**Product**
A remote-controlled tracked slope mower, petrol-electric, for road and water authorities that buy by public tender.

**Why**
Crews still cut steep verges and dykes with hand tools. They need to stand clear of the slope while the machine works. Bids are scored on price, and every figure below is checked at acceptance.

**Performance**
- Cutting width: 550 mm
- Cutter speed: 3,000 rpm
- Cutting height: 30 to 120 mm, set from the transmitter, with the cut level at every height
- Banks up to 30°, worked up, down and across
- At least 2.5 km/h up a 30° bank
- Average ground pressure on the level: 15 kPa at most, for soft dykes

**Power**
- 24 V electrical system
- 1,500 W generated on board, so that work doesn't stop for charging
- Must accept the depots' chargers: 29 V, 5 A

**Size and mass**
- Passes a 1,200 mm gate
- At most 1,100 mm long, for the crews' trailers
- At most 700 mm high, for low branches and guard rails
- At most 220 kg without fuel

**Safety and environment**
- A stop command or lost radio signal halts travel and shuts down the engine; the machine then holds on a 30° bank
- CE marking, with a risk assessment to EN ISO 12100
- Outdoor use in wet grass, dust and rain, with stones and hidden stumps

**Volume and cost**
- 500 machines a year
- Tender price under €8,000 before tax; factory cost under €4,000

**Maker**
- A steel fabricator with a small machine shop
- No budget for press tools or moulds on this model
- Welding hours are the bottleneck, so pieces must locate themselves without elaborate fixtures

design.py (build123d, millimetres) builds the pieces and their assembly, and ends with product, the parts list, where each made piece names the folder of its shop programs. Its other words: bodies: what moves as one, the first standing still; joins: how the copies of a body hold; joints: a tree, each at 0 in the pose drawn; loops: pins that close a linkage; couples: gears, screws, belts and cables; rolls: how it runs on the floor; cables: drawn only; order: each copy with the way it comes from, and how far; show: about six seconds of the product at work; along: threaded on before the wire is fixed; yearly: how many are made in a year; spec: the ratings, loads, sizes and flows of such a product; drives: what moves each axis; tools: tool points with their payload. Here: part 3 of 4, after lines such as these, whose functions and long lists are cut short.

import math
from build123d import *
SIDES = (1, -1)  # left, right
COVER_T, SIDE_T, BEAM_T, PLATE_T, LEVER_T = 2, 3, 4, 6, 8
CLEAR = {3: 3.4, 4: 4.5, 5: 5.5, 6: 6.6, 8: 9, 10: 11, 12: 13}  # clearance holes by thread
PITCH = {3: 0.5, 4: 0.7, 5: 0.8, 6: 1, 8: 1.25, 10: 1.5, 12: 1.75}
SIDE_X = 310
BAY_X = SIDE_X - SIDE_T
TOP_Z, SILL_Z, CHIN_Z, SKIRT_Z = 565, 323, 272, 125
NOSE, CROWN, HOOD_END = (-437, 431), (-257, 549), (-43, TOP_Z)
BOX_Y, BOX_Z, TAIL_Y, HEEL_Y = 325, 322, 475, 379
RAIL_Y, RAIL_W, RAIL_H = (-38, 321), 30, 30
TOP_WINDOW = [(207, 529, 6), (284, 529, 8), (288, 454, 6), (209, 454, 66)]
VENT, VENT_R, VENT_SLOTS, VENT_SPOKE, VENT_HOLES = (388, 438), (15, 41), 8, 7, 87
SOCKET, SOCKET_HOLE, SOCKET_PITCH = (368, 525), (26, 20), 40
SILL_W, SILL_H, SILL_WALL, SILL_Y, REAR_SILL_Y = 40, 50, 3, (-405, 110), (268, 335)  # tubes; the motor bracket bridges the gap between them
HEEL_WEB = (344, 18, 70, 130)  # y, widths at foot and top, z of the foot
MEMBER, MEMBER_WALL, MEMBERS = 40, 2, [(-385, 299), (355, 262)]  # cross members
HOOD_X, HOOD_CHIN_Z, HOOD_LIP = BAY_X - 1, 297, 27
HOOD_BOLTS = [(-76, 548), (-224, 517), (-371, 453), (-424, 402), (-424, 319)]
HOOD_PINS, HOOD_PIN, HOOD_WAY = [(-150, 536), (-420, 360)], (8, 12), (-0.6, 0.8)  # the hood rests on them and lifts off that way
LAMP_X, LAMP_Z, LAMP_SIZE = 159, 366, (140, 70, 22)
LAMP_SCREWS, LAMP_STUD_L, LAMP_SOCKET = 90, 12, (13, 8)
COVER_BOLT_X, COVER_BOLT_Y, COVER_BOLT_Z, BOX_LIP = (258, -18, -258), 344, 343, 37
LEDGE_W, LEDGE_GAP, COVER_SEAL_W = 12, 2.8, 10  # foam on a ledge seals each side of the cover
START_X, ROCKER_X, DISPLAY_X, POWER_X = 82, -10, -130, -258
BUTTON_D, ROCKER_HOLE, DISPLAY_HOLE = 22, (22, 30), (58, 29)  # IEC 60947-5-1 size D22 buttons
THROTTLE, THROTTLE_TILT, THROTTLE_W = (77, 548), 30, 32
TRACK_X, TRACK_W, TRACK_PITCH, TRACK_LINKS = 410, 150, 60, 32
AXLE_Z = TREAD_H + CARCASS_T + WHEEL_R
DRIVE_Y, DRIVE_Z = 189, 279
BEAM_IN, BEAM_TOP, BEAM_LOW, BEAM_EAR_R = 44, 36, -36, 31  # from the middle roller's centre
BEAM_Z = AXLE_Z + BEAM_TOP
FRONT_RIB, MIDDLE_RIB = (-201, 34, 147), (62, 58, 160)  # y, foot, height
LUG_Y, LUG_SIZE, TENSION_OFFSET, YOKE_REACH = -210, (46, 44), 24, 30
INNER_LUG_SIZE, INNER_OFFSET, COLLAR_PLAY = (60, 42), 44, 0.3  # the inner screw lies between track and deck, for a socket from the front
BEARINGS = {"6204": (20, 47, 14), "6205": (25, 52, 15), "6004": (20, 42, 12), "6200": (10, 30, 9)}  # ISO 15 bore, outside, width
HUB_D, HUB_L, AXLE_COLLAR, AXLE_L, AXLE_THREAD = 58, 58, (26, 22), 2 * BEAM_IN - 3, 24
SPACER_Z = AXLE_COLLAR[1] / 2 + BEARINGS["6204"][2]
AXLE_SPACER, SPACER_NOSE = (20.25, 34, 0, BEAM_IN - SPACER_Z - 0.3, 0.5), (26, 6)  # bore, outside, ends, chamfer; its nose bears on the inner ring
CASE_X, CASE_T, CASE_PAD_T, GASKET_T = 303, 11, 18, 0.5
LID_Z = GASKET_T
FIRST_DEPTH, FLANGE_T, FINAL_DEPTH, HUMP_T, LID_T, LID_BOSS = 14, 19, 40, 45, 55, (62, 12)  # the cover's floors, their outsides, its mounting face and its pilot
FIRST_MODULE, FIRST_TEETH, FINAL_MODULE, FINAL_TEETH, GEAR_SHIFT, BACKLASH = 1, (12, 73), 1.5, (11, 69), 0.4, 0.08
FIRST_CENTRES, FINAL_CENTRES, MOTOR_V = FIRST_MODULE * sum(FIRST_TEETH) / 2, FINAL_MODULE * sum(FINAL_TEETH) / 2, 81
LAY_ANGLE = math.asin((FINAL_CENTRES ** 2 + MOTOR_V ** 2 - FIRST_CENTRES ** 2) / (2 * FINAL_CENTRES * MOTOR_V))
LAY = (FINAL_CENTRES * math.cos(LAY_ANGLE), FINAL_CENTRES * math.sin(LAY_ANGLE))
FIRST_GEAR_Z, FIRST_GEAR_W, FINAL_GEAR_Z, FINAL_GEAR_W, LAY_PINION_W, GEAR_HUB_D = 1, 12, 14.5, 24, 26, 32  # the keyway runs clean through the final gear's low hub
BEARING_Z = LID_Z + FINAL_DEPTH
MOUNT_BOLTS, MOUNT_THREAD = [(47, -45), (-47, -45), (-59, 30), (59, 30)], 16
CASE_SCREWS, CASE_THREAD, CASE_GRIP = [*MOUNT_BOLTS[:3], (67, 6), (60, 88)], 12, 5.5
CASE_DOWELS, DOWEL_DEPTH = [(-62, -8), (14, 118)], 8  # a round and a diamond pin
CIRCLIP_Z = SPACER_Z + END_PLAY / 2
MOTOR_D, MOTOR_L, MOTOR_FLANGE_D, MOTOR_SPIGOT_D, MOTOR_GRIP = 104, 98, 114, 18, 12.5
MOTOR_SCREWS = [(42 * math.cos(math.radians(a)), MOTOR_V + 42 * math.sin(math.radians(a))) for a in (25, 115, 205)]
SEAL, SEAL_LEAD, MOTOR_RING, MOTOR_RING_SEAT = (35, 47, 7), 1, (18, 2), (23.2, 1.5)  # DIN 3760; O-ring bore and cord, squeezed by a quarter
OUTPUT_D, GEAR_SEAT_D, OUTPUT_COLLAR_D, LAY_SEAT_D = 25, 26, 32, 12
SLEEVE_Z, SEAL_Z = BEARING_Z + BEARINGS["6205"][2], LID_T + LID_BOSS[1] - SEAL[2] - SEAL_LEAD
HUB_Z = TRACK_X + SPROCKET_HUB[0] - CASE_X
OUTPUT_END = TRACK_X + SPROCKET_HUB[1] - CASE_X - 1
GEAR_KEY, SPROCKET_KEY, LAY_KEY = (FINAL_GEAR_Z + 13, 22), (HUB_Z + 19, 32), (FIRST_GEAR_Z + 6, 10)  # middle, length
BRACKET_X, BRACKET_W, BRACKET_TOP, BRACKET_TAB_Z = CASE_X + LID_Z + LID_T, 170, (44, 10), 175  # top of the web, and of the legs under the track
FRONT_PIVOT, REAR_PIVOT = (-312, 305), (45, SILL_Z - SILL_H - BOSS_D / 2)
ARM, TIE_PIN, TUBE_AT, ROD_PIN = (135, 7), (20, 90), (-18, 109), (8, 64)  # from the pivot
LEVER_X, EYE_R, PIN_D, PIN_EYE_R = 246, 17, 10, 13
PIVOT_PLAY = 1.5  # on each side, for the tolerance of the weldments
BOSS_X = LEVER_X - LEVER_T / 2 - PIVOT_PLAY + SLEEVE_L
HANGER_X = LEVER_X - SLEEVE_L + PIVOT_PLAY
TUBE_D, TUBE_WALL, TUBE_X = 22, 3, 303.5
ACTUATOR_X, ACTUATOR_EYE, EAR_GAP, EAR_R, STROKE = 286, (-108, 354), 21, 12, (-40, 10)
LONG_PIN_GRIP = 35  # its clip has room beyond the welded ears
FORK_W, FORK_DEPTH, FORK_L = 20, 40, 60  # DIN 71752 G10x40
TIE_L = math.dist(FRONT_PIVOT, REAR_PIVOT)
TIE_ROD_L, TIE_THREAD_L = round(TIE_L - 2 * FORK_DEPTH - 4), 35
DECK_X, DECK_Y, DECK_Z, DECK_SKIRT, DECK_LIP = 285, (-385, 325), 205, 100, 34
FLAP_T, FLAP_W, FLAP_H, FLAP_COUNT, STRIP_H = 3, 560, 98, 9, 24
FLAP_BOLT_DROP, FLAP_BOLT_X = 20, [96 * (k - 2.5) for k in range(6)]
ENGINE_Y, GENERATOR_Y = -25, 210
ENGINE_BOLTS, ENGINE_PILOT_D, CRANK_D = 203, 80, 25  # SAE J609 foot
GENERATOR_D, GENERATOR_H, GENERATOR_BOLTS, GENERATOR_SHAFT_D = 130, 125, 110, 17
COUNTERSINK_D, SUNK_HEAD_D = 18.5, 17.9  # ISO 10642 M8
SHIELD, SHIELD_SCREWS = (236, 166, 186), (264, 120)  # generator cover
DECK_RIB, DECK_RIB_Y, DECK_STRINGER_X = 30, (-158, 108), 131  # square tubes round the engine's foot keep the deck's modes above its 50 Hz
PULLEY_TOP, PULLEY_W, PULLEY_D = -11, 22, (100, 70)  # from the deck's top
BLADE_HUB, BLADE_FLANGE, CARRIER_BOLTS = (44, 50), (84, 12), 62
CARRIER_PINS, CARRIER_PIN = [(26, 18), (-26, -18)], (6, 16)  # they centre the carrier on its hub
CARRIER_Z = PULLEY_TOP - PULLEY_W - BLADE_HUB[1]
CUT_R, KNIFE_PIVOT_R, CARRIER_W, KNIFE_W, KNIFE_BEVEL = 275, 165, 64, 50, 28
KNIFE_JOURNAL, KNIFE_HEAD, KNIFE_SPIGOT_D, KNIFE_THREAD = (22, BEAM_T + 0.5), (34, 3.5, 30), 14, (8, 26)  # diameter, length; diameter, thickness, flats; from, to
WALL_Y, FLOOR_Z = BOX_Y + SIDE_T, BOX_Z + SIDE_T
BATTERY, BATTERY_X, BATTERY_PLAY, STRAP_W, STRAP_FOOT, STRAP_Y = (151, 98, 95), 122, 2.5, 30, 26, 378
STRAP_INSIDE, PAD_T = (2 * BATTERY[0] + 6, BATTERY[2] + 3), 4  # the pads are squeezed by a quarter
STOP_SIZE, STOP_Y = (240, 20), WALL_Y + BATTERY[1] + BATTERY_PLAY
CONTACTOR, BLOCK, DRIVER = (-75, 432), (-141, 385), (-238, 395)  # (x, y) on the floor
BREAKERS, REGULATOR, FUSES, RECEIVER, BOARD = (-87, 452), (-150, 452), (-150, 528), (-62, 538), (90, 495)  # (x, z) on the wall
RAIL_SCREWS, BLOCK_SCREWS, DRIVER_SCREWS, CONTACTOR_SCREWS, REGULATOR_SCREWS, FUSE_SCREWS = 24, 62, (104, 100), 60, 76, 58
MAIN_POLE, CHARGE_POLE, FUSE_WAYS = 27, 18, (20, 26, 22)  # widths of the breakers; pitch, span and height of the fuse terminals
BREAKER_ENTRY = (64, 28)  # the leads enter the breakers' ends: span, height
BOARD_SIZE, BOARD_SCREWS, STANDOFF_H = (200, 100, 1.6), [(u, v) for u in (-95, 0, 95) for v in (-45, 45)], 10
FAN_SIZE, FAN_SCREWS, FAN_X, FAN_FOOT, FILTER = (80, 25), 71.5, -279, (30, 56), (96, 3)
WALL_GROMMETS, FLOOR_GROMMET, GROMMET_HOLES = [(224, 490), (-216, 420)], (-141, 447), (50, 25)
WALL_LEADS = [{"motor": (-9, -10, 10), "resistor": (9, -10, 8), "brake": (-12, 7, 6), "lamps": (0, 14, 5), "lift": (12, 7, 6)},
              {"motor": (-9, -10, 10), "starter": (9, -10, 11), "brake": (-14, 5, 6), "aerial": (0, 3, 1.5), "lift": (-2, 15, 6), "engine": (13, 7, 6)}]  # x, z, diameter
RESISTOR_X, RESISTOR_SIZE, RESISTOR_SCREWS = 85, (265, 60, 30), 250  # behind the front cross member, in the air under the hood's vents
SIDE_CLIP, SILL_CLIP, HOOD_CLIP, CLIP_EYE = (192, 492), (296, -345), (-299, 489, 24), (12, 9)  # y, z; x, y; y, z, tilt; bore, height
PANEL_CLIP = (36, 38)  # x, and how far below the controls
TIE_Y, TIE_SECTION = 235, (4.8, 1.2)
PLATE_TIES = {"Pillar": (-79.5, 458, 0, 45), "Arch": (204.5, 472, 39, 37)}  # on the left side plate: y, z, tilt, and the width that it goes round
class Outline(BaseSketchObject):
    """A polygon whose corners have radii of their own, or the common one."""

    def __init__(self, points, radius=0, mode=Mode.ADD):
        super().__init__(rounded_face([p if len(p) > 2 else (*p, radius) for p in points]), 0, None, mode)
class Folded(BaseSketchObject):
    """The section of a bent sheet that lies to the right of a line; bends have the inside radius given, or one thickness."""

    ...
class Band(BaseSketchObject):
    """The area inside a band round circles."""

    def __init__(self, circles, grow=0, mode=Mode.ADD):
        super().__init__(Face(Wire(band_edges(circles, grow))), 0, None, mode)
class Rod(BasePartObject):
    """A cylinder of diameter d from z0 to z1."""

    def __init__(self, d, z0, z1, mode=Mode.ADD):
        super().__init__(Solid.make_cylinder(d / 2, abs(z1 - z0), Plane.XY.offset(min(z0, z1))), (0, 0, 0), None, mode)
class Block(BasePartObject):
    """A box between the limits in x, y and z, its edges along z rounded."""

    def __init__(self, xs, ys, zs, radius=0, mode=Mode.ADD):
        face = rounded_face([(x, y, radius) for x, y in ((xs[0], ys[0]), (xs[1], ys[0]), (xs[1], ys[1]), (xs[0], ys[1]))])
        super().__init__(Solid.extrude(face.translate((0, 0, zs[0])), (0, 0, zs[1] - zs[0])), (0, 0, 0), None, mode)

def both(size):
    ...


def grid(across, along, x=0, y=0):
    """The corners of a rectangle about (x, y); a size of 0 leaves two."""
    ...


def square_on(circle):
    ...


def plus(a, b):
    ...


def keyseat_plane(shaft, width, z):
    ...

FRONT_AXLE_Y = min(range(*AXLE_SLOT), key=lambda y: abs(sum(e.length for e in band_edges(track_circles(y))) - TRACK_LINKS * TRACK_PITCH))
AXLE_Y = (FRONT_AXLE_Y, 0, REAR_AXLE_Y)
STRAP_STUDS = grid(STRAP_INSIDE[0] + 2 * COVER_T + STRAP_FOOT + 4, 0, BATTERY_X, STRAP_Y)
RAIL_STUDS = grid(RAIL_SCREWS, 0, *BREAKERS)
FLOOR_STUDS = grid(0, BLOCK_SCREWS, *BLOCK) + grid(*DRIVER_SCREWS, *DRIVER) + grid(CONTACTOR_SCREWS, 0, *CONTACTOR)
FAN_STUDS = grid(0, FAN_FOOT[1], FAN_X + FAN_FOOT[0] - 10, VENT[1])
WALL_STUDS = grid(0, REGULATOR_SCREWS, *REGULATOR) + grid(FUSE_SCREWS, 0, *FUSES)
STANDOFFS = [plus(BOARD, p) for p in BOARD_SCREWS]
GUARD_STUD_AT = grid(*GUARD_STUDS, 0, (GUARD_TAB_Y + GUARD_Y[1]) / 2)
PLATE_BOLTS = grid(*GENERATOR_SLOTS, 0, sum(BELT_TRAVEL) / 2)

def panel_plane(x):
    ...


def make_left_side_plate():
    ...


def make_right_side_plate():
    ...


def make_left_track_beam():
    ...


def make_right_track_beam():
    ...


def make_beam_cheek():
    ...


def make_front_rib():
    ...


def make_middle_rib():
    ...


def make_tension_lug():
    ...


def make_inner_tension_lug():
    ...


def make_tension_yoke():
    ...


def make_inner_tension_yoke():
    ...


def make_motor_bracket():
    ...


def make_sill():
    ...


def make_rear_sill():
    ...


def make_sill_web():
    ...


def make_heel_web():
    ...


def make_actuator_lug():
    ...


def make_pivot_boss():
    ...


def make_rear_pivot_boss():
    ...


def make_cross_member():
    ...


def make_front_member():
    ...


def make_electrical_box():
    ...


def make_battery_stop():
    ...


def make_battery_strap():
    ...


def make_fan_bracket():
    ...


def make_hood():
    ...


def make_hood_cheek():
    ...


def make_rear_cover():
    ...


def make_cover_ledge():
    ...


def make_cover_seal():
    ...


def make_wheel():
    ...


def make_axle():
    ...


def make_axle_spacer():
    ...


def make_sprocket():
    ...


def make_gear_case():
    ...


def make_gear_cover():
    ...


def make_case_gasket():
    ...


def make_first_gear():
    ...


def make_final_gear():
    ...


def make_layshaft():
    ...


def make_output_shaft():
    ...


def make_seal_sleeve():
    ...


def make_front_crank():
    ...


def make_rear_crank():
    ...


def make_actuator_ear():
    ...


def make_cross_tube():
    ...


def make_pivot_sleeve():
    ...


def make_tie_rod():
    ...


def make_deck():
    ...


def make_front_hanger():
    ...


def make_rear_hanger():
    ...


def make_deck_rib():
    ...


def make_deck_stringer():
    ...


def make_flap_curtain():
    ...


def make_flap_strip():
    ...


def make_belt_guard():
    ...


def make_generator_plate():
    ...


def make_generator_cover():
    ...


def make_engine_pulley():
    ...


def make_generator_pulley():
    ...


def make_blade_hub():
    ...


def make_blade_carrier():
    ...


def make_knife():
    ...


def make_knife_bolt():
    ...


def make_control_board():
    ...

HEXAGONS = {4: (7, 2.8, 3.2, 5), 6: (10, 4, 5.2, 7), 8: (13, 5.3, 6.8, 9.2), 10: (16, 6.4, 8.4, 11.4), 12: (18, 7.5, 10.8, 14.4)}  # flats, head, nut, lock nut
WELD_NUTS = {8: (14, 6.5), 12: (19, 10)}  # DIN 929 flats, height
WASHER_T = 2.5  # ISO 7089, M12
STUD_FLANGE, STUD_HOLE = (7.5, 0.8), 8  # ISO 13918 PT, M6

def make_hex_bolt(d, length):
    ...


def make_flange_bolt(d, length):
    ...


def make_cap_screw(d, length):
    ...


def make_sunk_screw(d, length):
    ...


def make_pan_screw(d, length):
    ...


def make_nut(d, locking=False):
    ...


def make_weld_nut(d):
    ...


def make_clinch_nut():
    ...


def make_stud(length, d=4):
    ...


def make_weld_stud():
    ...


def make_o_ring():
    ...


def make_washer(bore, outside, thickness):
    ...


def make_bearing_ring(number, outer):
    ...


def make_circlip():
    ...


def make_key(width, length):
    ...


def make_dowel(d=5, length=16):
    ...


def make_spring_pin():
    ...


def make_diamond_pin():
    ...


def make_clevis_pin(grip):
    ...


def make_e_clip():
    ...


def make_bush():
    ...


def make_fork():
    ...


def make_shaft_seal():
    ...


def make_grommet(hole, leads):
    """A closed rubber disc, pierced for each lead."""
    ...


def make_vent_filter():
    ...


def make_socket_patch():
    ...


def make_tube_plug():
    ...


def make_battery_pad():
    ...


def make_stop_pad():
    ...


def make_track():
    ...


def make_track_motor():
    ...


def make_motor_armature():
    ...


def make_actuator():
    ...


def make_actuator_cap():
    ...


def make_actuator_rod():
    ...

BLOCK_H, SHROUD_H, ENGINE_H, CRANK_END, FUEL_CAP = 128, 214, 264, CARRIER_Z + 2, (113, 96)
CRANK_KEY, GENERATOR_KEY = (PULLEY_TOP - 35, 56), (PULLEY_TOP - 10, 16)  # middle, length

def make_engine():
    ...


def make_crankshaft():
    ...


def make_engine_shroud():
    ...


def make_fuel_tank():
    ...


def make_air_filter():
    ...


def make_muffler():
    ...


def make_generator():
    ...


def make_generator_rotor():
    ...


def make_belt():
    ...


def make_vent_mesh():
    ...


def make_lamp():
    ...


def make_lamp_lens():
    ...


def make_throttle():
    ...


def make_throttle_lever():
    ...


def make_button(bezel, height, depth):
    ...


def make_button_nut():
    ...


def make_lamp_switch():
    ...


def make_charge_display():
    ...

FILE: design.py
def make_charging_socket():
    with BuildPart() as socket:
        with BuildSketch():
            Band([(-SOCKET_PITCH / 2, 0, 6), (0, 0, 19)])
            Band([(SOCKET_PITCH / 2, 0, 6), (0, 0, 19)])
            with Locations(*grid(SOCKET_PITCH, 0)):
                Circle(CLEAR[4] / 2, mode=Mode.SUBTRACT)
        extrude(amount=3)
        Block(both(30), both(28), (3, 9), 5)
        Block(both(22), (12, 17), (3, 8), 1)
        with Locations(*grid(26, 0)):
            Block(both(4), (10, 21), (0, 9), 1.5)
        Block(both(SOCKET_HOLE[0] - 1), both(SOCKET_HOLE[1] - 1), (-22, 0), 4)
    return socket.part


def make_battery():
    length, width, height = BATTERY
    with BuildPart() as battery:
        Block(both(length - 1), both(width - 1), (0, height - 14), 3)
        Block(both(length), both(width), (height - 14, height), 3)
        fillet(battery.edges().group_by(Axis.Z)[0] + battery.edges().group_by(Axis.Z)[-1], 2.5)
        with Locations(*grid(length - 50, 0, 0, width / 2 - 16)):
            Rod(12, height, height + 6)
    return battery.part


def make_top_hat_rail():
    with BuildPart() as rail:
        with BuildSketch(Plane.YZ):  # IEC 60715, 35 x 7.5
            Folded([(17.5, 6.5), (13.5, 6.5), (13.5, 0), (-13.5, 0), (-13.5, 6.5), (-17.5, 6.5)], 1, 0.5)
        extrude(amount=(MAIN_POLE + CHARGE_POLE + 1) / 2, both=True)
        with Locations(*grid(RAIL_SCREWS, 0)):
            Rod(CLEAR[4], 0, 1, Mode.SUBTRACT)
    return rail.part


def make_breaker(width):
    side = [(17.5, 7.5), (17.5, 6.5), (17, 6.5), (18, 3), (40, 3), (40, 52), (22, 52), (22, 70)]
    with BuildPart() as breaker:
        with BuildSketch(Plane.YZ):
            Outline(side + [(-u, v) for u, v in side[::-1]])
        extrude(amount=width / 2 - 0.1, both=True)
        Block(both(width - 6), (2, 10), (70, 79), 1)
        with Locations(*grid(0, 62)):
            Rod(7, 46, 52, Mode.SUBTRACT)
        for hand in SIDES:
            with Locations(Plane.XZ), Locations((0, BREAKER_ENTRY[1])):
                Rod(10, hand * BREAKER_ENTRY[0] / 2, hand * 40, Mode.SUBTRACT)
    return breaker.part


def footed(foot, screws, thickness=3, hole=CLEAR[4]):
    with BuildPart() as base:
        Block(both(foot[0]), both(foot[1]), (0, thickness), 3)
        with Locations(*screws):
            Rod(hole, 0, thickness, Mode.SUBTRACT)
    return base.part


def make_brake_resistor():
    length, width, height = RESISTOR_SIZE
    with BuildPart() as resistor:
        add(footed((length, MEMBER - 12), grid(RESISTOR_SCREWS, 0), hole=STUD_HOLE))
        Block(both(RESISTOR_SCREWS - 24), both(width), (0, height - 3))
        with GridLocations(0, 7, 1, 9):
            Block(both(RESISTOR_SCREWS - 24), both(3), (height - 3, height))
    return resistor.part


def make_distribution_block():
    with BuildPart() as block:
        add(footed((56, BLOCK_SCREWS + 12), grid(0, BLOCK_SCREWS)))
        Block(both(56), both(BLOCK_SCREWS - 16), (3, 42), 2)
        with GridLocations(10, 24, 5, 2):
            Rod(6, 36, 42, Mode.SUBTRACT)
        with Locations(*grid(20, 0, 0, -6)):  # the fuses of the two branches
            Block(both(16), both(3.6), (42, 49), 1)
    return block.part


def make_fuse_holder():
    pitch, span, height = FUSE_WAYS
    with BuildPart() as holder:
        add(footed((FUSE_SCREWS + 12, span + 12), grid(FUSE_SCREWS, 0)))
        Block(both(FUSE_SCREWS - 16), both(span + 12), (3, height - 6), 3)
        with Locations(*grid(pitch, 0)):
            Block(both(5), both(19), (height - 6, height + 4), 1)
        with Locations(*grid(pitch, span)):
            Block(both(6.3), both(0.8), (height - 6, height))
    return holder.part


def make_cable_clip():
    bore, height = CLIP_EYE
    with BuildPart() as clip:
        Block(both(19), both(19), (0, 3), 2)
        with BuildSketch(Plane.YZ), Locations((0, height)):
            Circle(bore / 2 + TIE_SECTION[1])
            Circle(bore / 2, mode=Mode.SUBTRACT)
        extrude(amount=TIE_SECTION[0] / 2, both=True)
    return clip.part


def make_cable_tie():
    """Round the right top rail and the throttle cable, from the rail's outer top corner."""
    (width, thickness), drop = TIE_SECTION, TOP_WINDOW[0][1] - TOP_Z
    with BuildPart() as tie:
        with BuildSketch(Plane.XZ) as loop:
            inside = Outline([(0, 0, 6), (0, drop), (RAIL_W + 5, drop, 2.5), (RAIL_W + 5, drop + 14, 4), (RAIL_W, -2, 2), (RAIL_W - 2, 0, 2)], mode=Mode.PRIVATE)
            offset(inside, thickness, mode=Mode.ADD)
            add(inside, mode=Mode.SUBTRACT)
        extrude(loop.sketch, amount=width / 2, both=True)
        Block((RAIL_W - 8, RAIL_W - 1), both(width + 3), (drop - 6, drop - thickness / 2))
    return tie.part


def make_plate_tie(width):
    """Round a strip of the side plate and the leads inside it, from the plate's outer face."""
    band, thickness = TIE_SECTION
    half = width / 2
    with BuildPart() as tie:
        with BuildSketch(Plane.XZ) as loop:
            inside = Outline([(-half, 0), (half, 0), (half, -SIDE_T), (8, -SIDE_T - 9, 4), (-8, -SIDE_T - 9, 4), (-half, -SIDE_T)], mode=Mode.PRIVATE)
            offset(inside, thickness, mode=Mode.ADD)
            add(inside, mode=Mode.SUBTRACT)
        extrude(loop.sketch, amount=band / 2, both=True)
        Block((half - 9, half - 2), both(band + 3), (thickness / 2, 6))
    return tie.part

def make_motor_driver():
    across, along = DRIVER_SCREWS
    with BuildPart() as driver:
        add(footed((across + 12, along + 12), grid(across, along)))
        Block(both(across - 16), both(along + 4), (3, 32), 3)
        with GridLocations(8, 0, 10, 1):
            Block(both(2), both(along - 30), (32, 46))
        with GridLocations(26, along - 12, 3, 2):
            Rod(9, 32, 40)
    return driver.part


def make_contactor():
    with BuildPart() as contactor:
        add(footed((CONTACTOR_SCREWS + 12, 30), grid(CONTACTOR_SCREWS, 0)))
        Block(both(44), both(46), (3, 42), 3)
        with Locations(*grid(24, 0, 0, -10)):
            Rod(8, 42, 56)
        with Locations(*grid(10, 0, 0, 16)):
            Block(both(0.8), both(6.3), (42, 50))
    return contactor.part


def make_regulator():
    with BuildPart() as regulator:
        add(footed((66, REGULATOR_SCREWS + 12), grid(0, REGULATOR_SCREWS)))
        Block(both(66), both(REGULATOR_SCREWS - 16), (3, 20), 2)
        with GridLocations(8, 0, 8, 1):
            Block(both(2.5), both(REGULATOR_SCREWS - 18), (20, 34))
    return regulator.part


def make_receiver():
    with BuildPart() as receiver:
        Block(both(47), both(26), (0, 15), 2)
        Block((12, 21), both(20), (8, 15), mode=Mode.SUBTRACT)
    return receiver.part


def make_fan():
    size, depth = FAN_SIZE
    with BuildPart() as fan:
        Block(both(size), both(size), (0, depth), 5)
        Rod(size - 4, 0, depth, Mode.SUBTRACT)
        Rod(32, 0, depth - 2)
        with PolarLocations(size / 2 - 13, 4, 45):
            Block(both(26), both(3), (0, 3))
        with PolarLocations(25, 7), Locations(Pos(0, 0, depth / 2 + 1) * Rot(40, 0, 0)):
            Box(21, 19, 1.2)
        with Locations(*grid(FAN_SCREWS, FAN_SCREWS)):
            Rod(4.3, 0, depth, Mode.SUBTRACT)
    return fan.part


# Placing
def at(x, y, z, up=(0, 0, 1), along=None):
    return Plane((x, y, z), x_dir=along or ((0, up[0], 0) if up[0] else (-up[1] or 1, 0, 0)), z_dir=up).location


def outward(s, x, y, z):
    return at(s * x, y, z, (s, 0, 0))


def inward(s, x, y, z):
    return at(s * x, y, z, (-s, 0, 0))


def upright(x, y, z):
    return at(x, y, z, (1, 0, 0))


def crosswise(s, x, y, z):
    return at(x, y, z, (0, -s, 0))


def aimed(x, start, end):
    return Plane((x, *start), x_dir=(1, 0, 0), z_dir=(0, end[0] - start[0], end[1] - start[1])).location


def copies(piece, places):
    return [place * piece for place in places]


def lift(z):
    return Pos(0, 0, z)


def over(z):
    return Pos(0, 0, z) * Rot(180, 0, 0)


def meshed(turn, way, teeth, other_teeth):
    """How far a gear is turned that meshes, in the direction `way`, with one that is turned by `turn`."""
    return way + 180 + ((way - turn) * teeth - 180) / other_teeth


UP, DOWN, FRONT, REAR = (0, 0, 1), (0, 0, -1), (0, -1, 0), (0, 1, 0)
CHEEK_X = BEAM_IN + BEAM_T
PIVOTS = (FRONT_PIVOT, REAR_PIVOT)
HOOD_NUT_X = HOOD_X - SIDE_T
WHEELS = [outward(s, TRACK_X, y, AXLE_Z) for s in SIDES for y in AXLE_Y]
WHEEL_BEARINGS = [w * lift(z) for w in WHEELS for z in (-AXLE_COLLAR[1] / 2 - BEARINGS["6204"][2], AXLE_COLLAR[1] / 2)]
BEAM_FACES = [(s * TRACK_X + face * CHEEK_X, face) for s in SIDES for face in (s, -s)]  # x, the way it looks
TENSION_SCREWS = [at(x + face * offset, FRONT_AXLE_Y + YOKE_REACH, AXLE_Z, FRONT) for (x, face), offset in zip(BEAM_FACES, (TENSION_OFFSET, INNER_OFFSET) * 2)]
YOKES = [at(x, FRONT_AXLE_Y, AXLE_Z, (face, 0, 0), (0, 0, -face)) for x, face in BEAM_FACES]
LUGS = [crosswise(face, x, LUG_Y, AXLE_Z) for x, face in BEAM_FACES]
LUG_RUN = LUG_Y - FRONT_AXLE_Y - YOKE_REACH
TENSION_TRAVEL = math.floor(LUG_RUN - 1.5 * PLATE_T - 2 * HEXAGONS[12][2] - COLLAR_PLAY)
GEARBOXES = [outward(s, CASE_X, DRIVE_Y, DRIVE_Z) for s in SIDES]
LAY_TURN = meshed(0, math.degrees(LAY_ANGLE), *FINAL_TEETH[::-1])
MOTOR_TURN = meshed(LAY_TURN, math.degrees(math.atan2(MOTOR_V - LAY[1], -LAY[0])), *FIRST_TEETH[::-1])
LAYSHAFTS = [g * Pos(*LAY) * Rot(0, 0, LAY_TURN) for g in GEARBOXES]
MOTORS = [g * Pos(0, MOTOR_V, -CASE_PAD_T) for g in GEARBOXES]
LAY_BEARINGS = [p * lift(z) for p in LAYSHAFTS for z in (-BEARINGS["6200"][2], BEARING_Z)]
FRAME_PIVOTS = [outward(s, LEVER_X, *p) for p in PIVOTS for s in SIDES]
DECK_PIVOTS = [outward(s, HANGER_X, *plus(p, ARM)) for p in PIVOTS for s in SIDES]
PIVOT_BACK = -LEVER_T / 2 - PIVOT_PLAY
TIE_ENDS = [plus(p, TIE_PIN) for p in PIVOTS]
FORKS = [aimed(s * LEVER_X, *ends) for s in SIDES for ends in (TIE_ENDS, TIE_ENDS[::-1])]
ACTUATORS = [aimed(s * ACTUATOR_X, ACTUATOR_EYE, plus(FRONT_PIVOT, ROD_PIN)) for s in SIDES]
ROD_GRIP = EAR_GAP + 2 * PLATE_T
SHORT_PINS = ([inward(s, LEVER_X - FORK_W / 2, *p) for s in SIDES for p in TIE_ENDS]
              + [inward(s, ACTUATOR_X - FORK_W / 2, *ACTUATOR_EYE) for s in SIDES])
LONG_PINS = [outward(s, ACTUATOR_X + ROD_GRIP / 2, *plus(FRONT_PIVOT, ROD_PIN)) for s in SIDES]
DECK = lift(DECK_Z)
ENGINE = DECK * Pos(0, ENGINE_Y)
GENERATOR = DECK * Pos(0, GENERATOR_Y)
KNIVES = [ENGINE * Rot(0, 0, a) * Pos(KNIFE_PIVOT_R, 0, CARRIER_Z - PLATE_T) for a in (0, 180)]
FLAPS = [at(0, y, DECK_Z - FLAP_BOLT_DROP, way) for y, way in zip(DECK_Y, (FRONT, REAR))]
LAMPS = [at(s * LAMP_X, NOSE[0], LAMP_Z, FRONT) for s in SIDES]
COVER_BOLTS = ([at(x, COVER_BOLT_Y, TOP_Z) for x in COVER_BOLT_X] + [at(x, TAIL_Y, COVER_BOLT_Z, REAR) for x in COVER_BOLT_X])
THROTTLE_AT = outward(1, RAIL_W - SIDE_X, *THROTTLE)
SOCKET_AT = outward(1, SIDE_X, *SOCKET)
DOWEL_LINE = math.degrees(math.atan2(CASE_DOWELS[1][1] - CASE_DOWELS[0][1], CASE_DOWELS[1][0] - CASE_DOWELS[0][0]))
BUTTONS = [panel_plane(x).location for x in (START_X, POWER_X)]
RESISTOR = at(RESISTOR_X, MEMBERS[0][0] + MEMBER / 2, MEMBERS[0][1], REAR)


def on_wall(x, z):
    return at(x, WALL_Y, z, REAR)


def on_floor(x, y):
    return at(x, y, FLOOR_Z)


CLINCHED = ([(on_wall(*p), 1) for p in RAIL_STUDS] + [(on_floor(*p), t) for places, t in ((FLOOR_STUDS, 3), (STRAP_STUDS, COVER_T)) for p in places]
            + [(on_wall(*p), t) for places, t in ((WALL_STUDS, 3), (FAN_STUDS, COVER_T)) for p in places])  # each stud, and the thickness that it holds
MAIN_BREAKER, CHARGE_BREAKER = [on_wall(*BREAKERS) * Pos(x, 0) for x in (-CHARGE_POLE / 2, MAIN_POLE / 2)]
CLIPS = [inward(-1, BAY_X, *SIDE_CLIP), at(*SILL_CLIP, SILL_Z, UP, REAR), inward(1, HOOD_NUT_X, *HOOD_CLIP[:2]) * Rot(0, 0, -HOOD_CLIP[2]),
         panel_plane(PANEL_CLIP[0]).location * Pos(0, -PANEL_CLIP[1]) * over(-COVER_T)]
TIES = {name: outward(1, SIDE_X, y, z) * Rot(0, 0, tilt) for name, (y, z, tilt, _) in PLATE_TIES.items()}


if __name__ == "__main__":
    rings = {(number, outer): make_bearing_ring(number, outer) for number in BEARINGS for outer in (False, True)}
    bolt = {size: make_flange_bolt(*size) for size in ((6, 12), (6, 20), (8, 16), (8, 20), (10, 25), (10, 30), (12, 25), (12, 30))}
    nut = {d: make_nut(d) for d in (6, 10, 12)}
    weld_nut = {d: make_weld_nut(d) for d in WELD_NUTS}
    lock_nut = {d: make_nut(d, True) for d in (4, 6, 8, 12)}
    screw = {size: make_pan_screw(*size) for size in ((3, 6), (4, 12), (5.5, 13))}
    assembly = Compound(children=[
        Pos(SIDE_X, 0, 0) * make_left_side_plate(),  # Left side plate-1
        Pos(-SIDE_X, 0, 0) * make_right_side_plate(),  # Right side plate-1
        Pos(TRACK_X, 0, AXLE_Z) * make_left_track_beam(),  # Left track beam-1
        Pos(-TRACK_X, 0, AXLE_Z) * make_right_track_beam(),  # Right track beam-1
        *copies(make_beam_cheek(), [upright(s * (TRACK_X - BEAM_IN - BEAM_T / 2), 0, AXLE_Z) for s in SIDES]),  # Beam cheek
        *copies(make_front_rib(), [crosswise(s, s * SIDE_X, FRONT_RIB[0], BEAM_Z) for s in SIDES]),  # Front rib
        *copies(make_middle_rib(), [crosswise(s, s * SIDE_X, MIDDLE_RIB[0], BEAM_Z) for s in SIDES]),  # Middle rib
        *copies(make_tension_lug(), LUGS[::2]),  # Tension lug
        *copies(make_inner_tension_lug(), LUGS[1::2]),  # Inner tension lug
        *copies(weld_nut[12], [p * over(-LUG_RUN - PLATE_T / 2) for p in TENSION_SCREWS[1::2]]),  # Lug weld nut
        *copies(make_motor_bracket(), [outward(s, BRACKET_X, DRIVE_Y, DRIVE_Z) for s in SIDES]),  # Motor bracket
        *copies(make_sill(), [at(s * (BAY_X - SILL_W / 2), 0, SILL_Z - SILL_H / 2, FRONT) for s in SIDES]),  # Sill
        *copies(make_rear_sill(), [at(s * (BAY_X - SILL_W / 2), 0, BOX_Z - SILL_H / 2, FRONT) for s in SIDES]),  # Rear sill
        *copies(make_sill_web(), [crosswise(s, s * BAY_X, FRONT_RIB[0], SILL_Z - SILL_H) for s in SIDES]),  # Sill web
        *copies(make_heel_web(), [crosswise(s, s * BAY_X, HEEL_WEB[0], MEMBERS[1][1] - MEMBER / 2) for s in SIDES]),  # Heel web
        *copies(make_actuator_lug(), [upright(s * ACTUATOR_X, *ACTUATOR_EYE) for s in SIDES]),  # Actuator lug
        *copies(make_pivot_boss(), [outward(s, BOSS_X, *FRONT_PIVOT) for s in SIDES]),  # Pivot boss
        *copies(make_rear_pivot_boss(), [outward(s, BOSS_X, *REAR_PIVOT) for s in SIDES]),  # Rear pivot boss
        *copies(make_dowel(*HOOD_PIN), [inward(s, SIDE_X, *p) for s in SIDES for p in HOOD_PINS]),  # Hood pin
        *copies(make_cover_ledge(), [Pos(s * (BAY_X - LEDGE_W / 2), 0, 0) for s in SIDES]),  # Cover ledge
        upright(0, *MEMBERS[0]) * make_front_member(),  # Front member-1
        upright(0, *MEMBERS[1]) * make_cross_member(),  # Cross member-1
        make_electrical_box(),  # Electrical box-1
        at(BATTERY_X, STOP_Y + SIDE_T / 2, FLOOR_Z, FRONT) * make_battery_stop(),  # Battery stop-1
        *copies(weld_nut[8], [p * over(-COVER_T - SIDE_T) for p in COVER_BOLTS]),  # Weld nut
        *copies(make_wheel(), WHEELS),  # Wheel
        *copies(make_axle(), WHEELS),  # Axle
        *copies(rings["6204", False], WHEEL_BEARINGS),  # Wheel bearing inner ring
        *copies(rings["6204", True], WHEEL_BEARINGS),  # Wheel bearing outer ring
        *copies(make_circlip(), [w * lift(CIRCLIP_Z) for w in WHEELS]),  # Wheel circlip
        *copies(make_axle_spacer(), [w * place for w in WHEELS for place in (over(SPACER_Z + AXLE_SPACER[3]), lift(-SPACER_Z - AXLE_SPACER[3]))]),  # Axle spacer
        *copies(make_tension_yoke(), YOKES[::2]),  # Tension yoke
        *copies(make_inner_tension_yoke(), YOKES[1::2]),  # Inner tension yoke
        *copies(make_hex_bolt(12, 120), TENSION_SCREWS),  # Tension screw
        *copies(nut[12], [p * place for p in TENSION_SCREWS[::2] for place in (over(-BEAM_T), lift(PLATE_T / 2 - LUG_RUN), over(-PLATE_T / 2 - LUG_RUN))]),  # Tension nut
        *copies(nut[12], [p * over(-PLATE_T - COLLAR_PLAY - z) for p in TENSION_SCREWS[1::2] for z in (0, HEXAGONS[12][2])]),  # Collar nut
        *copies(bolt[12, 25], [outward(face, face * x + yoke * (y < 0), y, AXLE_Z) for (x, face), yoke in zip(BEAM_FACES, (BEAM_T, PLATE_T) * 2) for y in AXLE_Y]),  # Axle bolt
        *copies(make_track(), [Pos(s * TRACK_X, 0, 0) for s in SIDES]),  # Track
        *copies(make_gear_case(), GEARBOXES),  # Gear case
        *copies(make_case_gasket(), GEARBOXES),  # Case gasket
        *copies(make_gear_cover(), [g * lift(LID_Z) for g in GEARBOXES]),  # Gear cover
        *copies(make_dowel(), [g * Pos(*CASE_DOWELS[0], -DOWEL_DEPTH) for g in GEARBOXES]),  # Case dowel
        *copies(make_diamond_pin(), [g * Pos(*CASE_DOWELS[1], -DOWEL_DEPTH) * Rot(0, 0, DOWEL_LINE) for g in GEARBOXES]),  # Diamond pin
        *copies(make_cap_screw(5, 16), [g * Pos(*p) * over(-CASE_GRIP) for g in GEARBOXES for p in CASE_SCREWS]),  # Case screw, thread lock
        *copies(bolt[8, 20], [g * Pos(*p, LID_Z + LID_T + PLATE_T) for g in GEARBOXES for p in MOUNT_BOLTS]),  # Gearbox bolt
        *copies(make_o_ring(), [p * lift(MOTOR_RING_SEAT[1] / 2) for p in MOTORS]),  # Motor O-ring
        *copies(make_track_motor(), MOTORS),  # Track motor
        *copies(make_motor_armature(), [p * Rot(0, 0, MOTOR_TURN) for p in MOTORS]),  # Motor armature
        *copies(make_cap_screw(6, 40), [g * Pos(*p, LID_Z + MOTOR_GRIP) for g in GEARBOXES for p in MOTOR_SCREWS]),  # Motor screw, thread lock
        *copies(make_layshaft(), LAYSHAFTS),  # Layshaft
        *copies(make_key(4, LAY_KEY[1]), [p * keyseat_plane(LAY_SEAT_D, 4, LAY_KEY[0]).location for p in LAYSHAFTS]),  # Layshaft key
        *copies(make_first_gear(), [p * lift(FIRST_GEAR_Z) for p in LAYSHAFTS]),  # First gear
        *copies(rings["6200", False], LAY_BEARINGS),  # Layshaft bearing inner ring
        *copies(rings["6200", True], LAY_BEARINGS),  # Layshaft bearing outer ring
        *copies(make_output_shaft(), GEARBOXES),  # Output shaft
        *copies(make_key(8, GEAR_KEY[1]), [g * keyseat_plane(GEAR_SEAT_D, 8, GEAR_KEY[0]).location for g in GEARBOXES]),  # Gear key
        *copies(make_final_gear(), [g * lift(FINAL_GEAR_Z) for g in GEARBOXES]),  # Final gear
        *copies(rings["6004", False], [g * lift(-BEARINGS["6004"][2]) for g in GEARBOXES]),  # Tail bearing inner ring
        *copies(rings["6004", True], [g * lift(-BEARINGS["6004"][2]) for g in GEARBOXES]),  # Tail bearing outer ring
        *copies(rings["6205", False], [g * lift(BEARING_Z) for g in GEARBOXES]),  # Output bearing inner ring
        *copies(rings["6205", True], [g * lift(BEARING_Z) for g in GEARBOXES]),  # Output bearing outer ring
        *copies(make_shaft_seal(), [g * lift(LID_Z + SEAL_Z) for g in GEARBOXES]),  # Shaft seal
        *copies(make_seal_sleeve(), [g * over(HUB_Z) for g in GEARBOXES]),  # Seal sleeve
        *copies(make_key(8, SPROCKET_KEY[1]), [g * Rot(0, 0, a) * keyseat_plane(OUTPUT_D, 8, SPROCKET_KEY[0]).location for g in GEARBOXES for a in (0, 180)]),  # Sprocket key
        *copies(make_sprocket(), [outward(s, TRACK_X, DRIVE_Y, DRIVE_Z) for s in SIDES]),  # Sprocket
        *copies(make_washer(11, 34, 3), [g * lift(OUTPUT_END + 1) for g in GEARBOXES]),  # Sprocket washer
        *copies(bolt[10, 25], [g * lift(OUTPUT_END + 4) for g in GEARBOXES]),  # Sprocket bolt
        *copies(make_front_crank(), [upright(s * LEVER_X, *FRONT_PIVOT) for s in SIDES]),  # Front crank
        *copies(make_rear_crank(), [upright(s * LEVER_X, *REAR_PIVOT) for s in SIDES]),  # Rear crank
        upright(0, *plus(FRONT_PIVOT, TUBE_AT)) * make_cross_tube(),  # Cross tube-1
        *copies(make_tube_plug(), [outward(s, TUBE_X, *plus(FRONT_PIVOT, TUBE_AT)) for s in SIDES]),  # Tube plug
        *copies(make_actuator_ear(), [upright(s * (ACTUATOR_X + x), *FRONT_PIVOT) for s in SIDES for x in both(EAR_GAP + PLATE_T)]),  # Actuator ear
        *copies(make_bush(), FRAME_PIVOTS + DECK_PIVOTS),  # Pivot bush
        *copies(make_pivot_sleeve(), [p * lift(PIVOT_BACK) for p in FRAME_PIVOTS + DECK_PIVOTS]),  # Pivot sleeve
        *copies(make_washer(13, 24, WASHER_T), [p * over(PIVOT_BACK) for p in FRAME_PIVOTS]),  # Pivot washer
        *copies(make_hex_bolt(12, 90), [p * lift(SIDE_X - LEVER_X) for p in FRAME_PIVOTS]),  # Pivot bolt
        *copies(bolt[12, 30], [p * over(PIVOT_BACK) for p in DECK_PIVOTS]),  # Hanger bolt, thread lock
        *copies(lock_nut[12], [p * over(PIVOT_BACK - WASHER_T) for p in FRAME_PIVOTS]),  # Pivot nut
        *copies(weld_nut[12], [p * lift(LEVER_X - HANGER_X + LEVER_T / 2) for p in DECK_PIVOTS]),  # Crank weld nut
        *copies(make_tie_rod(), [p * lift((TIE_L - TIE_ROD_L) / 2) for p in FORKS[::2]]),  # Tie rod
        *copies(make_fork(), FORKS),  # Fork
        *copies(nut[10], [p * lift(FORK_L) for p in FORKS]),  # Fork nut
        *copies(make_actuator(), ACTUATORS),  # Lift actuator
        *copies(make_actuator_cap(), ACTUATORS),  # Actuator cap
        *copies(make_actuator_rod(), ACTUATORS),  # Actuator rod
        *copies(make_clevis_pin(FORK_W), SHORT_PINS),  # Short clevis pin
        *copies(make_clevis_pin(LONG_PIN_GRIP), LONG_PINS),  # Long clevis pin
        *copies(make_e_clip(), [p * lift(-FORK_W - 1.32) for p in SHORT_PINS] + [p * lift(-LONG_PIN_GRIP - 1.32) for p in LONG_PINS]),  # Pin clip
        DECK * make_deck(),  # Deck-1
        *copies(make_front_hanger(), [upright(s * HANGER_X, *plus(FRONT_PIVOT, ARM)) for s in SIDES]),  # Front hanger
        *copies(make_rear_hanger(), [upright(s * HANGER_X, *plus(REAR_PIVOT, ARM)) for s in SIDES]),  # Rear hanger
        *copies(make_deck_rib(), [DECK * upright(0, y, DECK_RIB / 2) for y in DECK_RIB_Y]),  # Deck rib
        *copies(make_deck_stringer(), [DECK * at(s * DECK_STRINGER_X, sum(DECK_RIB_Y) / 2, DECK_RIB / 2, FRONT) for s in SIDES]),  # Deck stringer
        *copies(make_flap_curtain(), FLAPS),  # Flap curtain
        *copies(make_flap_strip(), [p * lift(FLAP_T) for p in FLAPS]),  # Flap strip
        *copies(bolt[6, 20], [p * Pos(x, 0, FLAP_T + SIDE_T) for p in FLAPS for x in FLAP_BOLT_X]),  # Flap bolt
        *copies(lock_nut[6], [p * Pos(x, 0) * over(-BEAM_T) for p in FLAPS for x in FLAP_BOLT_X]),  # Flap nut
        *copies(make_clinch_nut(), [GENERATOR * Pos(*p) * over(-BEAM_T) for p in grid(*SHIELD_SCREWS)]),  # Deck clinch nut
        *copies(make_stud(15, 6), [DECK * Pos(*p) * over(0) for p in GUARD_STUD_AT]),  # Guard stud
        ENGINE * make_engine(),  # Engine-1
        ENGINE * make_crankshaft(),  # Crankshaft-1
        ENGINE * make_engine_shroud(),  # Engine shroud-1
        ENGINE * make_fuel_tank(),  # Fuel tank-1
        ENGINE * make_air_filter(),  # Air filter-1
        ENGINE * make_muffler(),  # Muffler-1
        *copies(bolt[8, 16], [ENGINE * Pos(*p) * over(-BEAM_T) for p in square_on(ENGINE_BOLTS)]),  # Engine bolt
        ENGINE * keyseat_plane(CRANK_D, 8, CRANK_KEY[0]).location * make_key(8, CRANK_KEY[1]),  # Crankshaft key-1
        ENGINE * lift(PULLEY_TOP) * make_engine_pulley(),  # Engine pulley-1
        ENGINE * lift(CARRIER_Z) * make_blade_hub(),  # Blade hub-1
        ENGINE * lift(CARRIER_Z) * make_blade_carrier(),  # Blade carrier-1
        ENGINE * over(CARRIER_Z - PLATE_T) * bolt[10, 30],  # Blade bolt-1
        *copies(bolt[8, 16], [ENGINE * Pos(*p) * over(CARRIER_Z - PLATE_T) for p in grid(CARRIER_BOLTS, 0)]),  # Carrier bolt
        *copies(make_spring_pin(), [ENGINE * Pos(*p, CARRIER_Z - PLATE_T) for p in CARRIER_PINS]),  # Carrier pin
        *copies(make_knife(), [p * lift(-KNIFE_JOURNAL[1]) for p in KNIVES]),  # Knife
        *copies(make_knife_bolt(), KNIVES),  # Knife bolt
        *copies(make_washer(13, 24, WASHER_T), [p * lift(PLATE_T) for p in KNIVES]),  # Knife washer
        *copies(lock_nut[12], [p * lift(PLATE_T + WASHER_T) for p in KNIVES]),  # Knife nut
        GENERATOR * make_generator_plate(),  # Generator plate-1
        GENERATOR * lift(PLATE_T) * make_generator(),  # Generator-1
        GENERATOR * lift(PLATE_T) * make_generator_rotor(),  # Generator rotor-1
        *copies(make_sunk_screw(8, 16), [GENERATOR * Pos(*p) * over((COUNTERSINK_D - SUNK_HEAD_D) / 2) for p in square_on(GENERATOR_BOLTS)]),  # Generator screw, thread lock
        *copies(bolt[8, 20], [GENERATOR * Pos(*p, PLATE_T) for p in PLATE_BOLTS]),  # Plate bolt
        *copies(lock_nut[8], [GENERATOR * Pos(*p) * over(-BEAM_T) for p in PLATE_BOLTS]),  # Plate nut
        GENERATOR * keyseat_plane(GENERATOR_SHAFT_D, 5, GENERATOR_KEY[0]).location * make_key(5, GENERATOR_KEY[1]),  # Generator key-1
        GENERATOR * lift(PULLEY_TOP) * make_generator_pulley(),  # Generator pulley-1
        GENERATOR * over(PULLEY_TOP - PULLEY_W) * make_washer(9, 28, 3),  # End washer-1
        GENERATOR * over(PULLEY_TOP - PULLEY_W - 3) * bolt[8, 16],  # Pulley bolt-1
        DECK * lift(PULLEY_TOP - PULLEY_W / 2) * make_belt(),  # Belt-1
        DECK * make_belt_guard(),  # Belt guard-1
        *copies(lock_nut[6], [DECK * Pos(*p) * over(-BEAM_T - COVER_T) for p in GUARD_STUD_AT]),  # Guard nut
        GENERATOR * make_generator_cover(),  # Generator cover-1
        *copies(bolt[6, 12], [GENERATOR * Pos(*p, COVER_T) for p in grid(*SHIELD_SCREWS)]),  # Generator cover bolt
        make_hood(),  # Hood-1
        *copies(make_hood_cheek(), [upright(s * (HOOD_X - SIDE_T / 2), 0, 0) for s in SIDES]),  # Hood cheek
        *copies(weld_nut[8], [inward(s, HOOD_NUT_X, *p) for s in SIDES for p in HOOD_BOLTS]),  # Weld nut
        *copies(bolt[8, 16], [outward(s, SIDE_X, *p) for s in SIDES for p in HOOD_BOLTS]),  # Hood bolt
        make_vent_mesh(),  # Vent mesh-1
        *copies(make_lamp(), LAMPS),  # Lamp
        *copies(make_lamp_lens(), LAMPS),  # Lamp lens
        *copies(lock_nut[6], [p * Pos(x, 0) * over(-COVER_T) for p in LAMPS for x in both(LAMP_SCREWS)]),  # Lamp nut
        make_rear_cover(),  # Rear cover-1
        *copies(make_cover_seal(), [Pos(s * (BAY_X - LEDGE_W + COVER_SEAL_W / 2), 0, 0) for s in SIDES]),  # Cover seal
        *copies(bolt[8, 16], COVER_BOLTS),  # Cover bolt
        BUTTONS[0] * make_button(29, 13, 36),  # Start button-1
        BUTTONS[1] * make_button(26, 3, 28),  # Power button-1
        *copies(make_button_nut(), [p * over(-COVER_T) for p in BUTTONS]),  # Button nut
        panel_plane(ROCKER_X).location * make_lamp_switch(),  # Lamp switch-1
        panel_plane(DISPLAY_X).location * make_charge_display(),  # Charge display-1
        SOCKET_AT * make_charging_socket(),  # Charging socket-1
        *copies(screw[4, 12], [SOCKET_AT * Pos(x, 0, 3) for x in both(SOCKET_PITCH)]),  # Socket screw
        *copies(lock_nut[4], [SOCKET_AT * Pos(x, 0) * over(-SIDE_T) for x in both(SOCKET_PITCH)]),  # Socket nut
        THROTTLE_AT * make_throttle(),  # Throttle-1
        THROTTLE_AT * lift(THROTTLE_W / 2) * Rot(0, 0, THROTTLE_TILT) * make_throttle_lever(),  # Throttle lever-1
        *copies(nut[6], [THROTTLE_AT * over(-SIDE_T), THROTTLE_AT * lift(SIDE_T - RAIL_W)]),  # Rail nut
        THROTTLE_AT * over(-RAIL_W) * make_hex_bolt(6, 70),  # Throttle bolt-1
        THROTTLE_AT * lift(THROTTLE_W) * lock_nut[6],  # Throttle nut-1
        *copies(make_battery(), [on_floor(BATTERY_X + x, WALL_Y + BATTERY[1] / 2) for x in both(-BATTERY[0])]),  # Battery
        on_floor(BATTERY_X, STRAP_Y) * make_battery_strap(),  # Battery strap-1
        on_floor(BATTERY_X, STRAP_Y) * lift(STRAP_INSIDE[1]) * make_battery_pad(),  # Battery pad-1
        at(BATTERY_X, STOP_Y, FLOOR_Z, FRONT) * make_stop_pad(),  # Stop pad-1
        on_wall(*BREAKERS) * make_top_hat_rail(),  # Top-hat rail-1
        MAIN_BREAKER * make_breaker(MAIN_POLE),  # Main breaker-1
        CHARGE_BREAKER * make_breaker(CHARGE_POLE),  # Charge breaker-1

        on_floor(*BLOCK) * make_distribution_block(),  # Distribution block-1
        on_floor(*DRIVER) * make_motor_driver(),  # Motor driver-1
        on_floor(*CONTACTOR) * make_contactor(),  # Contactor-1
        RESISTOR * make_brake_resistor(),  # Brake resistor-1
        *copies(make_weld_stud(), [RESISTOR * Pos(x, 0) for x in both(RESISTOR_SCREWS)]),  # Resistor stud
        *copies(lock_nut[6], [RESISTOR * Pos(x, 0, 3) for x in both(RESISTOR_SCREWS)]),  # Resistor nut
        on_wall(*REGULATOR) * make_regulator(),  # Regulator-1
        on_wall(*FUSES) * make_fuse_holder(),  # Fuse holder-1
        on_wall(*RECEIVER) * make_receiver(),  # Receiver-1
        Pos(FAN_X, *VENT) * make_fan_bracket(),  # Fan bracket-1
        outward(-1, -FAN_X, *VENT) * make_fan(),  # Fan-1
        *copies(screw[5.5, 13], [upright(FAN_X + COVER_T, *p) for p in grid(FAN_SCREWS, FAN_SCREWS, *VENT)]),  # Fan screw
        *copies(make_vent_filter(), [inward(s, BAY_X, *VENT) for s in SIDES]),  # Vent filter
        inward(-1, BAY_X, *SOCKET) * make_socket_patch(),  # Socket patch-1
        *copies(make_stud(10), [p * lift(-SIDE_T) for p, _ in CLINCHED[:2]]),  # Rail stud
        *copies(make_stud(12), [p * lift(-SIDE_T) for p, _ in CLINCHED[2:]]),  # Box stud
        *copies(lock_nut[4], [p * lift(t) for p, t in CLINCHED]),  # Box nut
        *copies(make_washer(3, 4.2, STANDOFF_H), [on_wall(*p) * lift(-SIDE_T) for p in STANDOFFS]),  # Board standoff
        on_wall(*BOARD) * lift(STANDOFF_H - SIDE_T) * make_control_board(),  # Control board-1
        *copies(screw[3, 6], [on_wall(*p) * lift(STANDOFF_H - SIDE_T + BOARD_SIZE[2]) for p in STANDOFFS]),  # Board screw, thread lock
        on_wall(*WALL_GROMMETS[0]) * lift(-SIDE_T) * make_grommet(GROMMET_HOLES[0], WALL_LEADS[0].values()),  # Left grommet-1
        on_wall(*WALL_GROMMETS[1]) * lift(-SIDE_T) * make_grommet(GROMMET_HOLES[0], WALL_LEADS[1].values()),  # Right grommet-1
        on_floor(*FLOOR_GROMMET) * lift(-SIDE_T) * make_grommet(GROMMET_HOLES[1], [(0, 0, 10)]),  # Floor grommet-1
        *copies(make_cable_clip(), CLIPS),  # Cable clip
        Pos(-SIDE_X, TIE_Y, TOP_Z) * make_cable_tie(),  # Cable tie-1
        TIES["Pillar"] * make_plate_tie(PLATE_TIES["Pillar"][3]),  # Pillar tie-1
        TIES["Arch"] * make_plate_tie(PLATE_TIES["Arch"][3]),  # Arch tie-1
    ])


# Lists
BLUE, BLACK, ZINC = "#0a8cf0 paint", "black paint", "zinc steel"
S235, S355, DC01 = "mild steel S235", "structural steel S355", "steel DC01"
TURNING, GEAR_STEEL, TEMPERED = "free-cutting steel 11SMnPb30", "case-hardening steel 16MnCr5", "alloy steel 42CrMo4"
FIRST_RATIO, FINAL_RATIO = [wheel / pinion for pinion, wheel in (FIRST_TEETH, FINAL_TEETH)]
TRACK_TORQUE = 67, 134  # 1.9 N m rated and 3.8 at the driver's 60 A, through 38.2 to 1 at 92 %
MOTOR = "permanent-magnet DC motor 24 V 600 W 3000 rpm 1.9 N m with pinion shaft, suppression capacitors, thermal switch and 4 N m spring brake"
ACTUATOR = "linear actuator 24 V 2200 N, 50 mm stroke, self-locking lead screw, with end switches"
PETROL_ENGINE = "petrol motor, four-stroke engine 224 cc, vertical shaft, 6.6 kW 17.5 N m, governed to 3000 rpm, with 24 V electric start and spark arrester"
ALTERNATOR = "permanent-magnet generator 28 V 1.5 kW"
CASE_SCREW, MOTOR_SCREW, HANGER_BOLT, BOARD_SCREW, GENERATOR_SCREW = [
    f"{name}, thread lock" for name in ("Case screw", "Motor screw", "Hanger bolt", "Board screw", "Generator screw")]
THROTTLE_CONTROL, HEADLAMP = "hand throttle with friction lever and Bowden cable", "LED work lamp 24 V 12 W"


def names(piece, *numbers):
    return [f"{piece}-{n}" for n in numbers]


def run_of(piece, count, group=0):
    """The copies of a piece in one of several groups of that count."""
    return names(piece, *range(group * count + 1, (group + 1) * count + 1))


def thread(d, start, end, male=False, pitch=None):
    return {"male": male, "d": d, "pitch": pitch or PITCH[d], "from": list(start), "to": list(end)}


def tapped(d, places, z0, z1, male=False):
    return [thread(d, (*p, z0), (*p, z1), male) for p in places]


def made(material, finish, *pieces, **more):
    return {p: {"folder": p.lower().replace(" ", "_"), "material": material, "finish": finish, **more} for p in pieces}


def bought(name, *pieces, **more):
    return {p: {"bought": name, **more} for p in pieces}


def unit(piece, name, finish, material, grams, **more):
    return bought(name, piece, finish=finish, material=material, grams=grams, **more)


def steel(name, *pieces, **more):
    return bought(name, *pieces, finish=ZINC, material="steel", **more)


def flange_bolts(d, length, *pieces):
    return steel(f"DIN 6921 M{d}x{length} serrated locking flange bolt 8.8", *pieces, threads=[thread(d, (0, 0, 0), (0, 0, -length), True)])


PIECES = {
    **made(S235, BLUE, "Left side plate", "Right side plate", "Left track beam", "Right track beam", "Beam cheek", "Front rib", "Middle rib", "Tension lug",
           "Inner tension lug", "Sill", "Rear sill", "Sill web", "Heel web", "Actuator lug", "Pivot boss", "Rear pivot boss", "Front member", "Cross member", "Electrical box",
           "Battery stop", "Cover ledge", "Hood cheek"),
    **made(S355, BLUE, "Motor bracket"),
    **made(DC01, BLUE, "Hood", "Rear cover"),
    **made(S235, BLACK, "Front crank", "Rear crank", "Actuator ear", "Deck", "Front hanger", "Rear hanger", "Deck rib", "Deck stringer", "Flap strip",
           "Generator plate", "Tension yoke", "Inner tension yoke"),
    **made(DC01, BLACK, "Belt guard", "Generator cover", "Battery strap", "Fan bracket"),
    **made(S355, BLACK, "Cross tube"),
    **made(S355, ZINC, "Blade carrier"),
    **made("cast iron", "#7a6355 paint", "Wheel"),
    **made("ductile iron", "#26272a paint", "Sprocket"),
    **made("aluminium A356", BLACK, "Gear case"),
    **made("aluminium A356", "aluminium", "Gear cover"),
    **made("card", "card", "Case gasket"),  # oil-proof gasket paper
    **made(GEAR_STEEL, "steel", "First gear", "Final gear", "Layshaft"),
    **made(TEMPERED, "blackened steel", "Output shaft", "Knife"),
    **made(TEMPERED, ZINC, "Knife bolt"),
    **made("steel C45", ZINC, "Axle", "Tie rod", "Blade hub"),
    **made("stainless steel 303", "stainless steel", "Pivot sleeve"),
    **made("stainless steel 420", "stainless steel", "Seal sleeve"),
    **made(TURNING, ZINC, "Engine pulley", "Generator pulley", "Axle spacer"),
    **made("rubber EPDM", "#5d5d55 rubber", "Flap curtain"),
    **made("FR4", "green plastic", "Control board"),
    **unit("Track", "rubber track 150 x 60 x 32 with steel cords", "#2f3033 rubber", "rubber NR", 15000),
    **unit("Track motor", MOTOR, "#17191f paint", "steel", 4300, threads=tapped(6, [(u, v - MOTOR_V) for u, v in MOTOR_SCREWS], 0, -14)),
    **unit("Motor armature", MOTOR, "copper", "steel", 1900),
    **unit("Lift actuator", ACTUATOR, "aluminium", "aluminium", 1000),
    **unit("Actuator rod", ACTUATOR, "aluminium", "aluminium", 150),
    **unit("Actuator cap", ACTUATOR, "black plastic", "PA6", 6),
    **unit("Engine", PETROL_ENGINE, "aluminium", "aluminium", 9000, threads=tapped(8, square_on(ENGINE_BOLTS), 0, 15)),
    **unit("Crankshaft", PETROL_ENGINE, "steel", "steel", 4200, threads=tapped(10, [(0, 0)], CRANK_END, CRANK_END + 28)),
    **unit("Engine shroud", PETROL_ENGINE, "black plastic", "PA6-GF30", 1300),
    **unit("Fuel tank", PETROL_ENGINE, "black plastic", "HDPE", 1400),
    **unit("Air filter", PETROL_ENGINE, "black plastic", "PP", 600),
    **unit("Muffler", PETROL_ENGINE, "#3a3a3c paint", "steel", 1100),
    **unit("Generator", ALTERNATOR, "aluminium", "aluminium", 3800, threads=tapped(8, square_on(GENERATOR_BOLTS), 0, 15)),
    **unit("Generator rotor", ALTERNATOR, "steel", "steel", 2700,
           threads=tapped(8, [(0, 0)], PULLEY_TOP - PLATE_T - PULLEY_W + 1, PULLEY_TOP - PLATE_T - PULLEY_W + 17)),
    **unit("Belt", "cogged V-belt AX27, 13 x 8, 686 inside", "black rubber", "rubber CR", 85),
    **unit("Vent mesh", "perforated steel sheet DC01 0.8 thick, square holes 5 at 7 pitch, cut to size", BLUE, "steel", 470),
    **unit("Lamp", HEADLAMP, "#e8303c plastic", "PC", 150, threads=tapped(6, grid(LAMP_SCREWS, 0), 0, -LAMP_STUD_L, True)),
    **unit("Lamp lens", HEADLAMP, "#b9b9bd plastic", "PC", 40),
    **unit("Throttle", THROTTLE_CONTROL, "black plastic", "PA6-GF30", 150),
    **unit("Throttle lever", THROTTLE_CONTROL, "black plastic", "steel", 60),
    **unit("Start button", "push button 22 mm, momentary, 24 V 5 A", "#12a05a plastic", "PA6", 30, threads=[thread(BUTTON_D, (0, 0, 0), (0, 0, -14), True, 1)]),
    **unit("Power button", "push button switch 22 mm, latching, 24 V 5 A", "stainless steel", "stainless steel 304", 35,
           threads=[thread(BUTTON_D, (0, 0, 0), (0, 0, -14), True, 1)]),
    **unit("Button nut", "panel nut M22x1", "nickel", "brass", 8, threads=[thread(BUTTON_D, (0, 0, 0), (0, 0, 5), False, 1)]),
    **unit("Lamp switch", "snap-in rocker switch 22 x 30, 24 V 16 A", "#c0202c plastic", "PA6", 14),
    **unit("Charge display", "snap-in battery gauge 24 V", "black plastic", "ABS", 35),
    **unit("Charging socket", "charging socket 29 V 5 A with flap", "black plastic", "PA6", 25),
    **unit("Battery", "sealed lead-acid traction battery 12 V 12 Ah with M5 terminals", "#25282b plastic", "ABS", 4000),
    **unit("Main breaker", "circuit breaker, one pole, 48 V DC 125 A", "white plastic", "PA6", 170),
    **unit("Charge breaker", "circuit breaker, one pole, 48 V DC 63 A", "white plastic", "PA6", 110),
    **unit("Distribution block", "distribution terminal block, two poles, 150 A, with branch fuses of 20 A and 40 A", "white plastic", "PA6", 180),
    **unit("Fuse holder", "blade fuse holder, two separate ways, with fuses of 2 A and 10 A", "black plastic", "PA6", 40),
    **unit("Motor driver", "dual H-bridge motor driver 24 V 2 x 60 A, with enable input, supply current limit and brake chopper", "black paint", "aluminium", 650),
    **unit("Brake resistor", "aluminium-housed brake resistor 1 ohm 500 W, IP65", "aluminium", "aluminium", 800),
    **unit("Contactor", "main contactor relay 24 V 150 A", "black plastic", "PA6-GF30", 130),
    **unit("Regulator", "rectifier-regulator 28 V 55 A", "aluminium", "aluminium", 380),
    **unit("Receiver", "radio control receiver 2.4 GHz 5 V, ten channels, with aerial lead", "black plastic", "ABS", 20),
    **unit("Fan", "fan 80 mm 24 V 2 W", "black plastic", "PBT-GF30", 80),
    **bought("membrane grommet for a 50 hole, pierced for each lead", "Left grommet", "Right grommet", finish="black rubber", material="rubber EPDM", grams=20),
    **unit("Floor grommet", "membrane grommet for a 25 hole", "black rubber", "rubber EPDM", 6),
    **unit("Vent filter", "self-adhesive open-cell filter foam 96 x 96 x 3", "black rubber", "foam", 1),
    **unit("Socket patch", "self-adhesive rubber pad 56 x 32 x 2", "black rubber", "rubber EPDM", 4),
    **unit("Cover seal", "self-adhesive closed-cell foam tape 10 x 4", "black rubber", "foam", 2),
    **unit("Cable clip", "self-adhesive tie mount 19 x 19 with its cable tie", "black plastic", "PA6", 2),
    **bought("cable tie 4.8 x 200", "Cable tie", "Pillar tie", "Arch tie", finish="black plastic", material="PA6", grams=1, flexible=True),
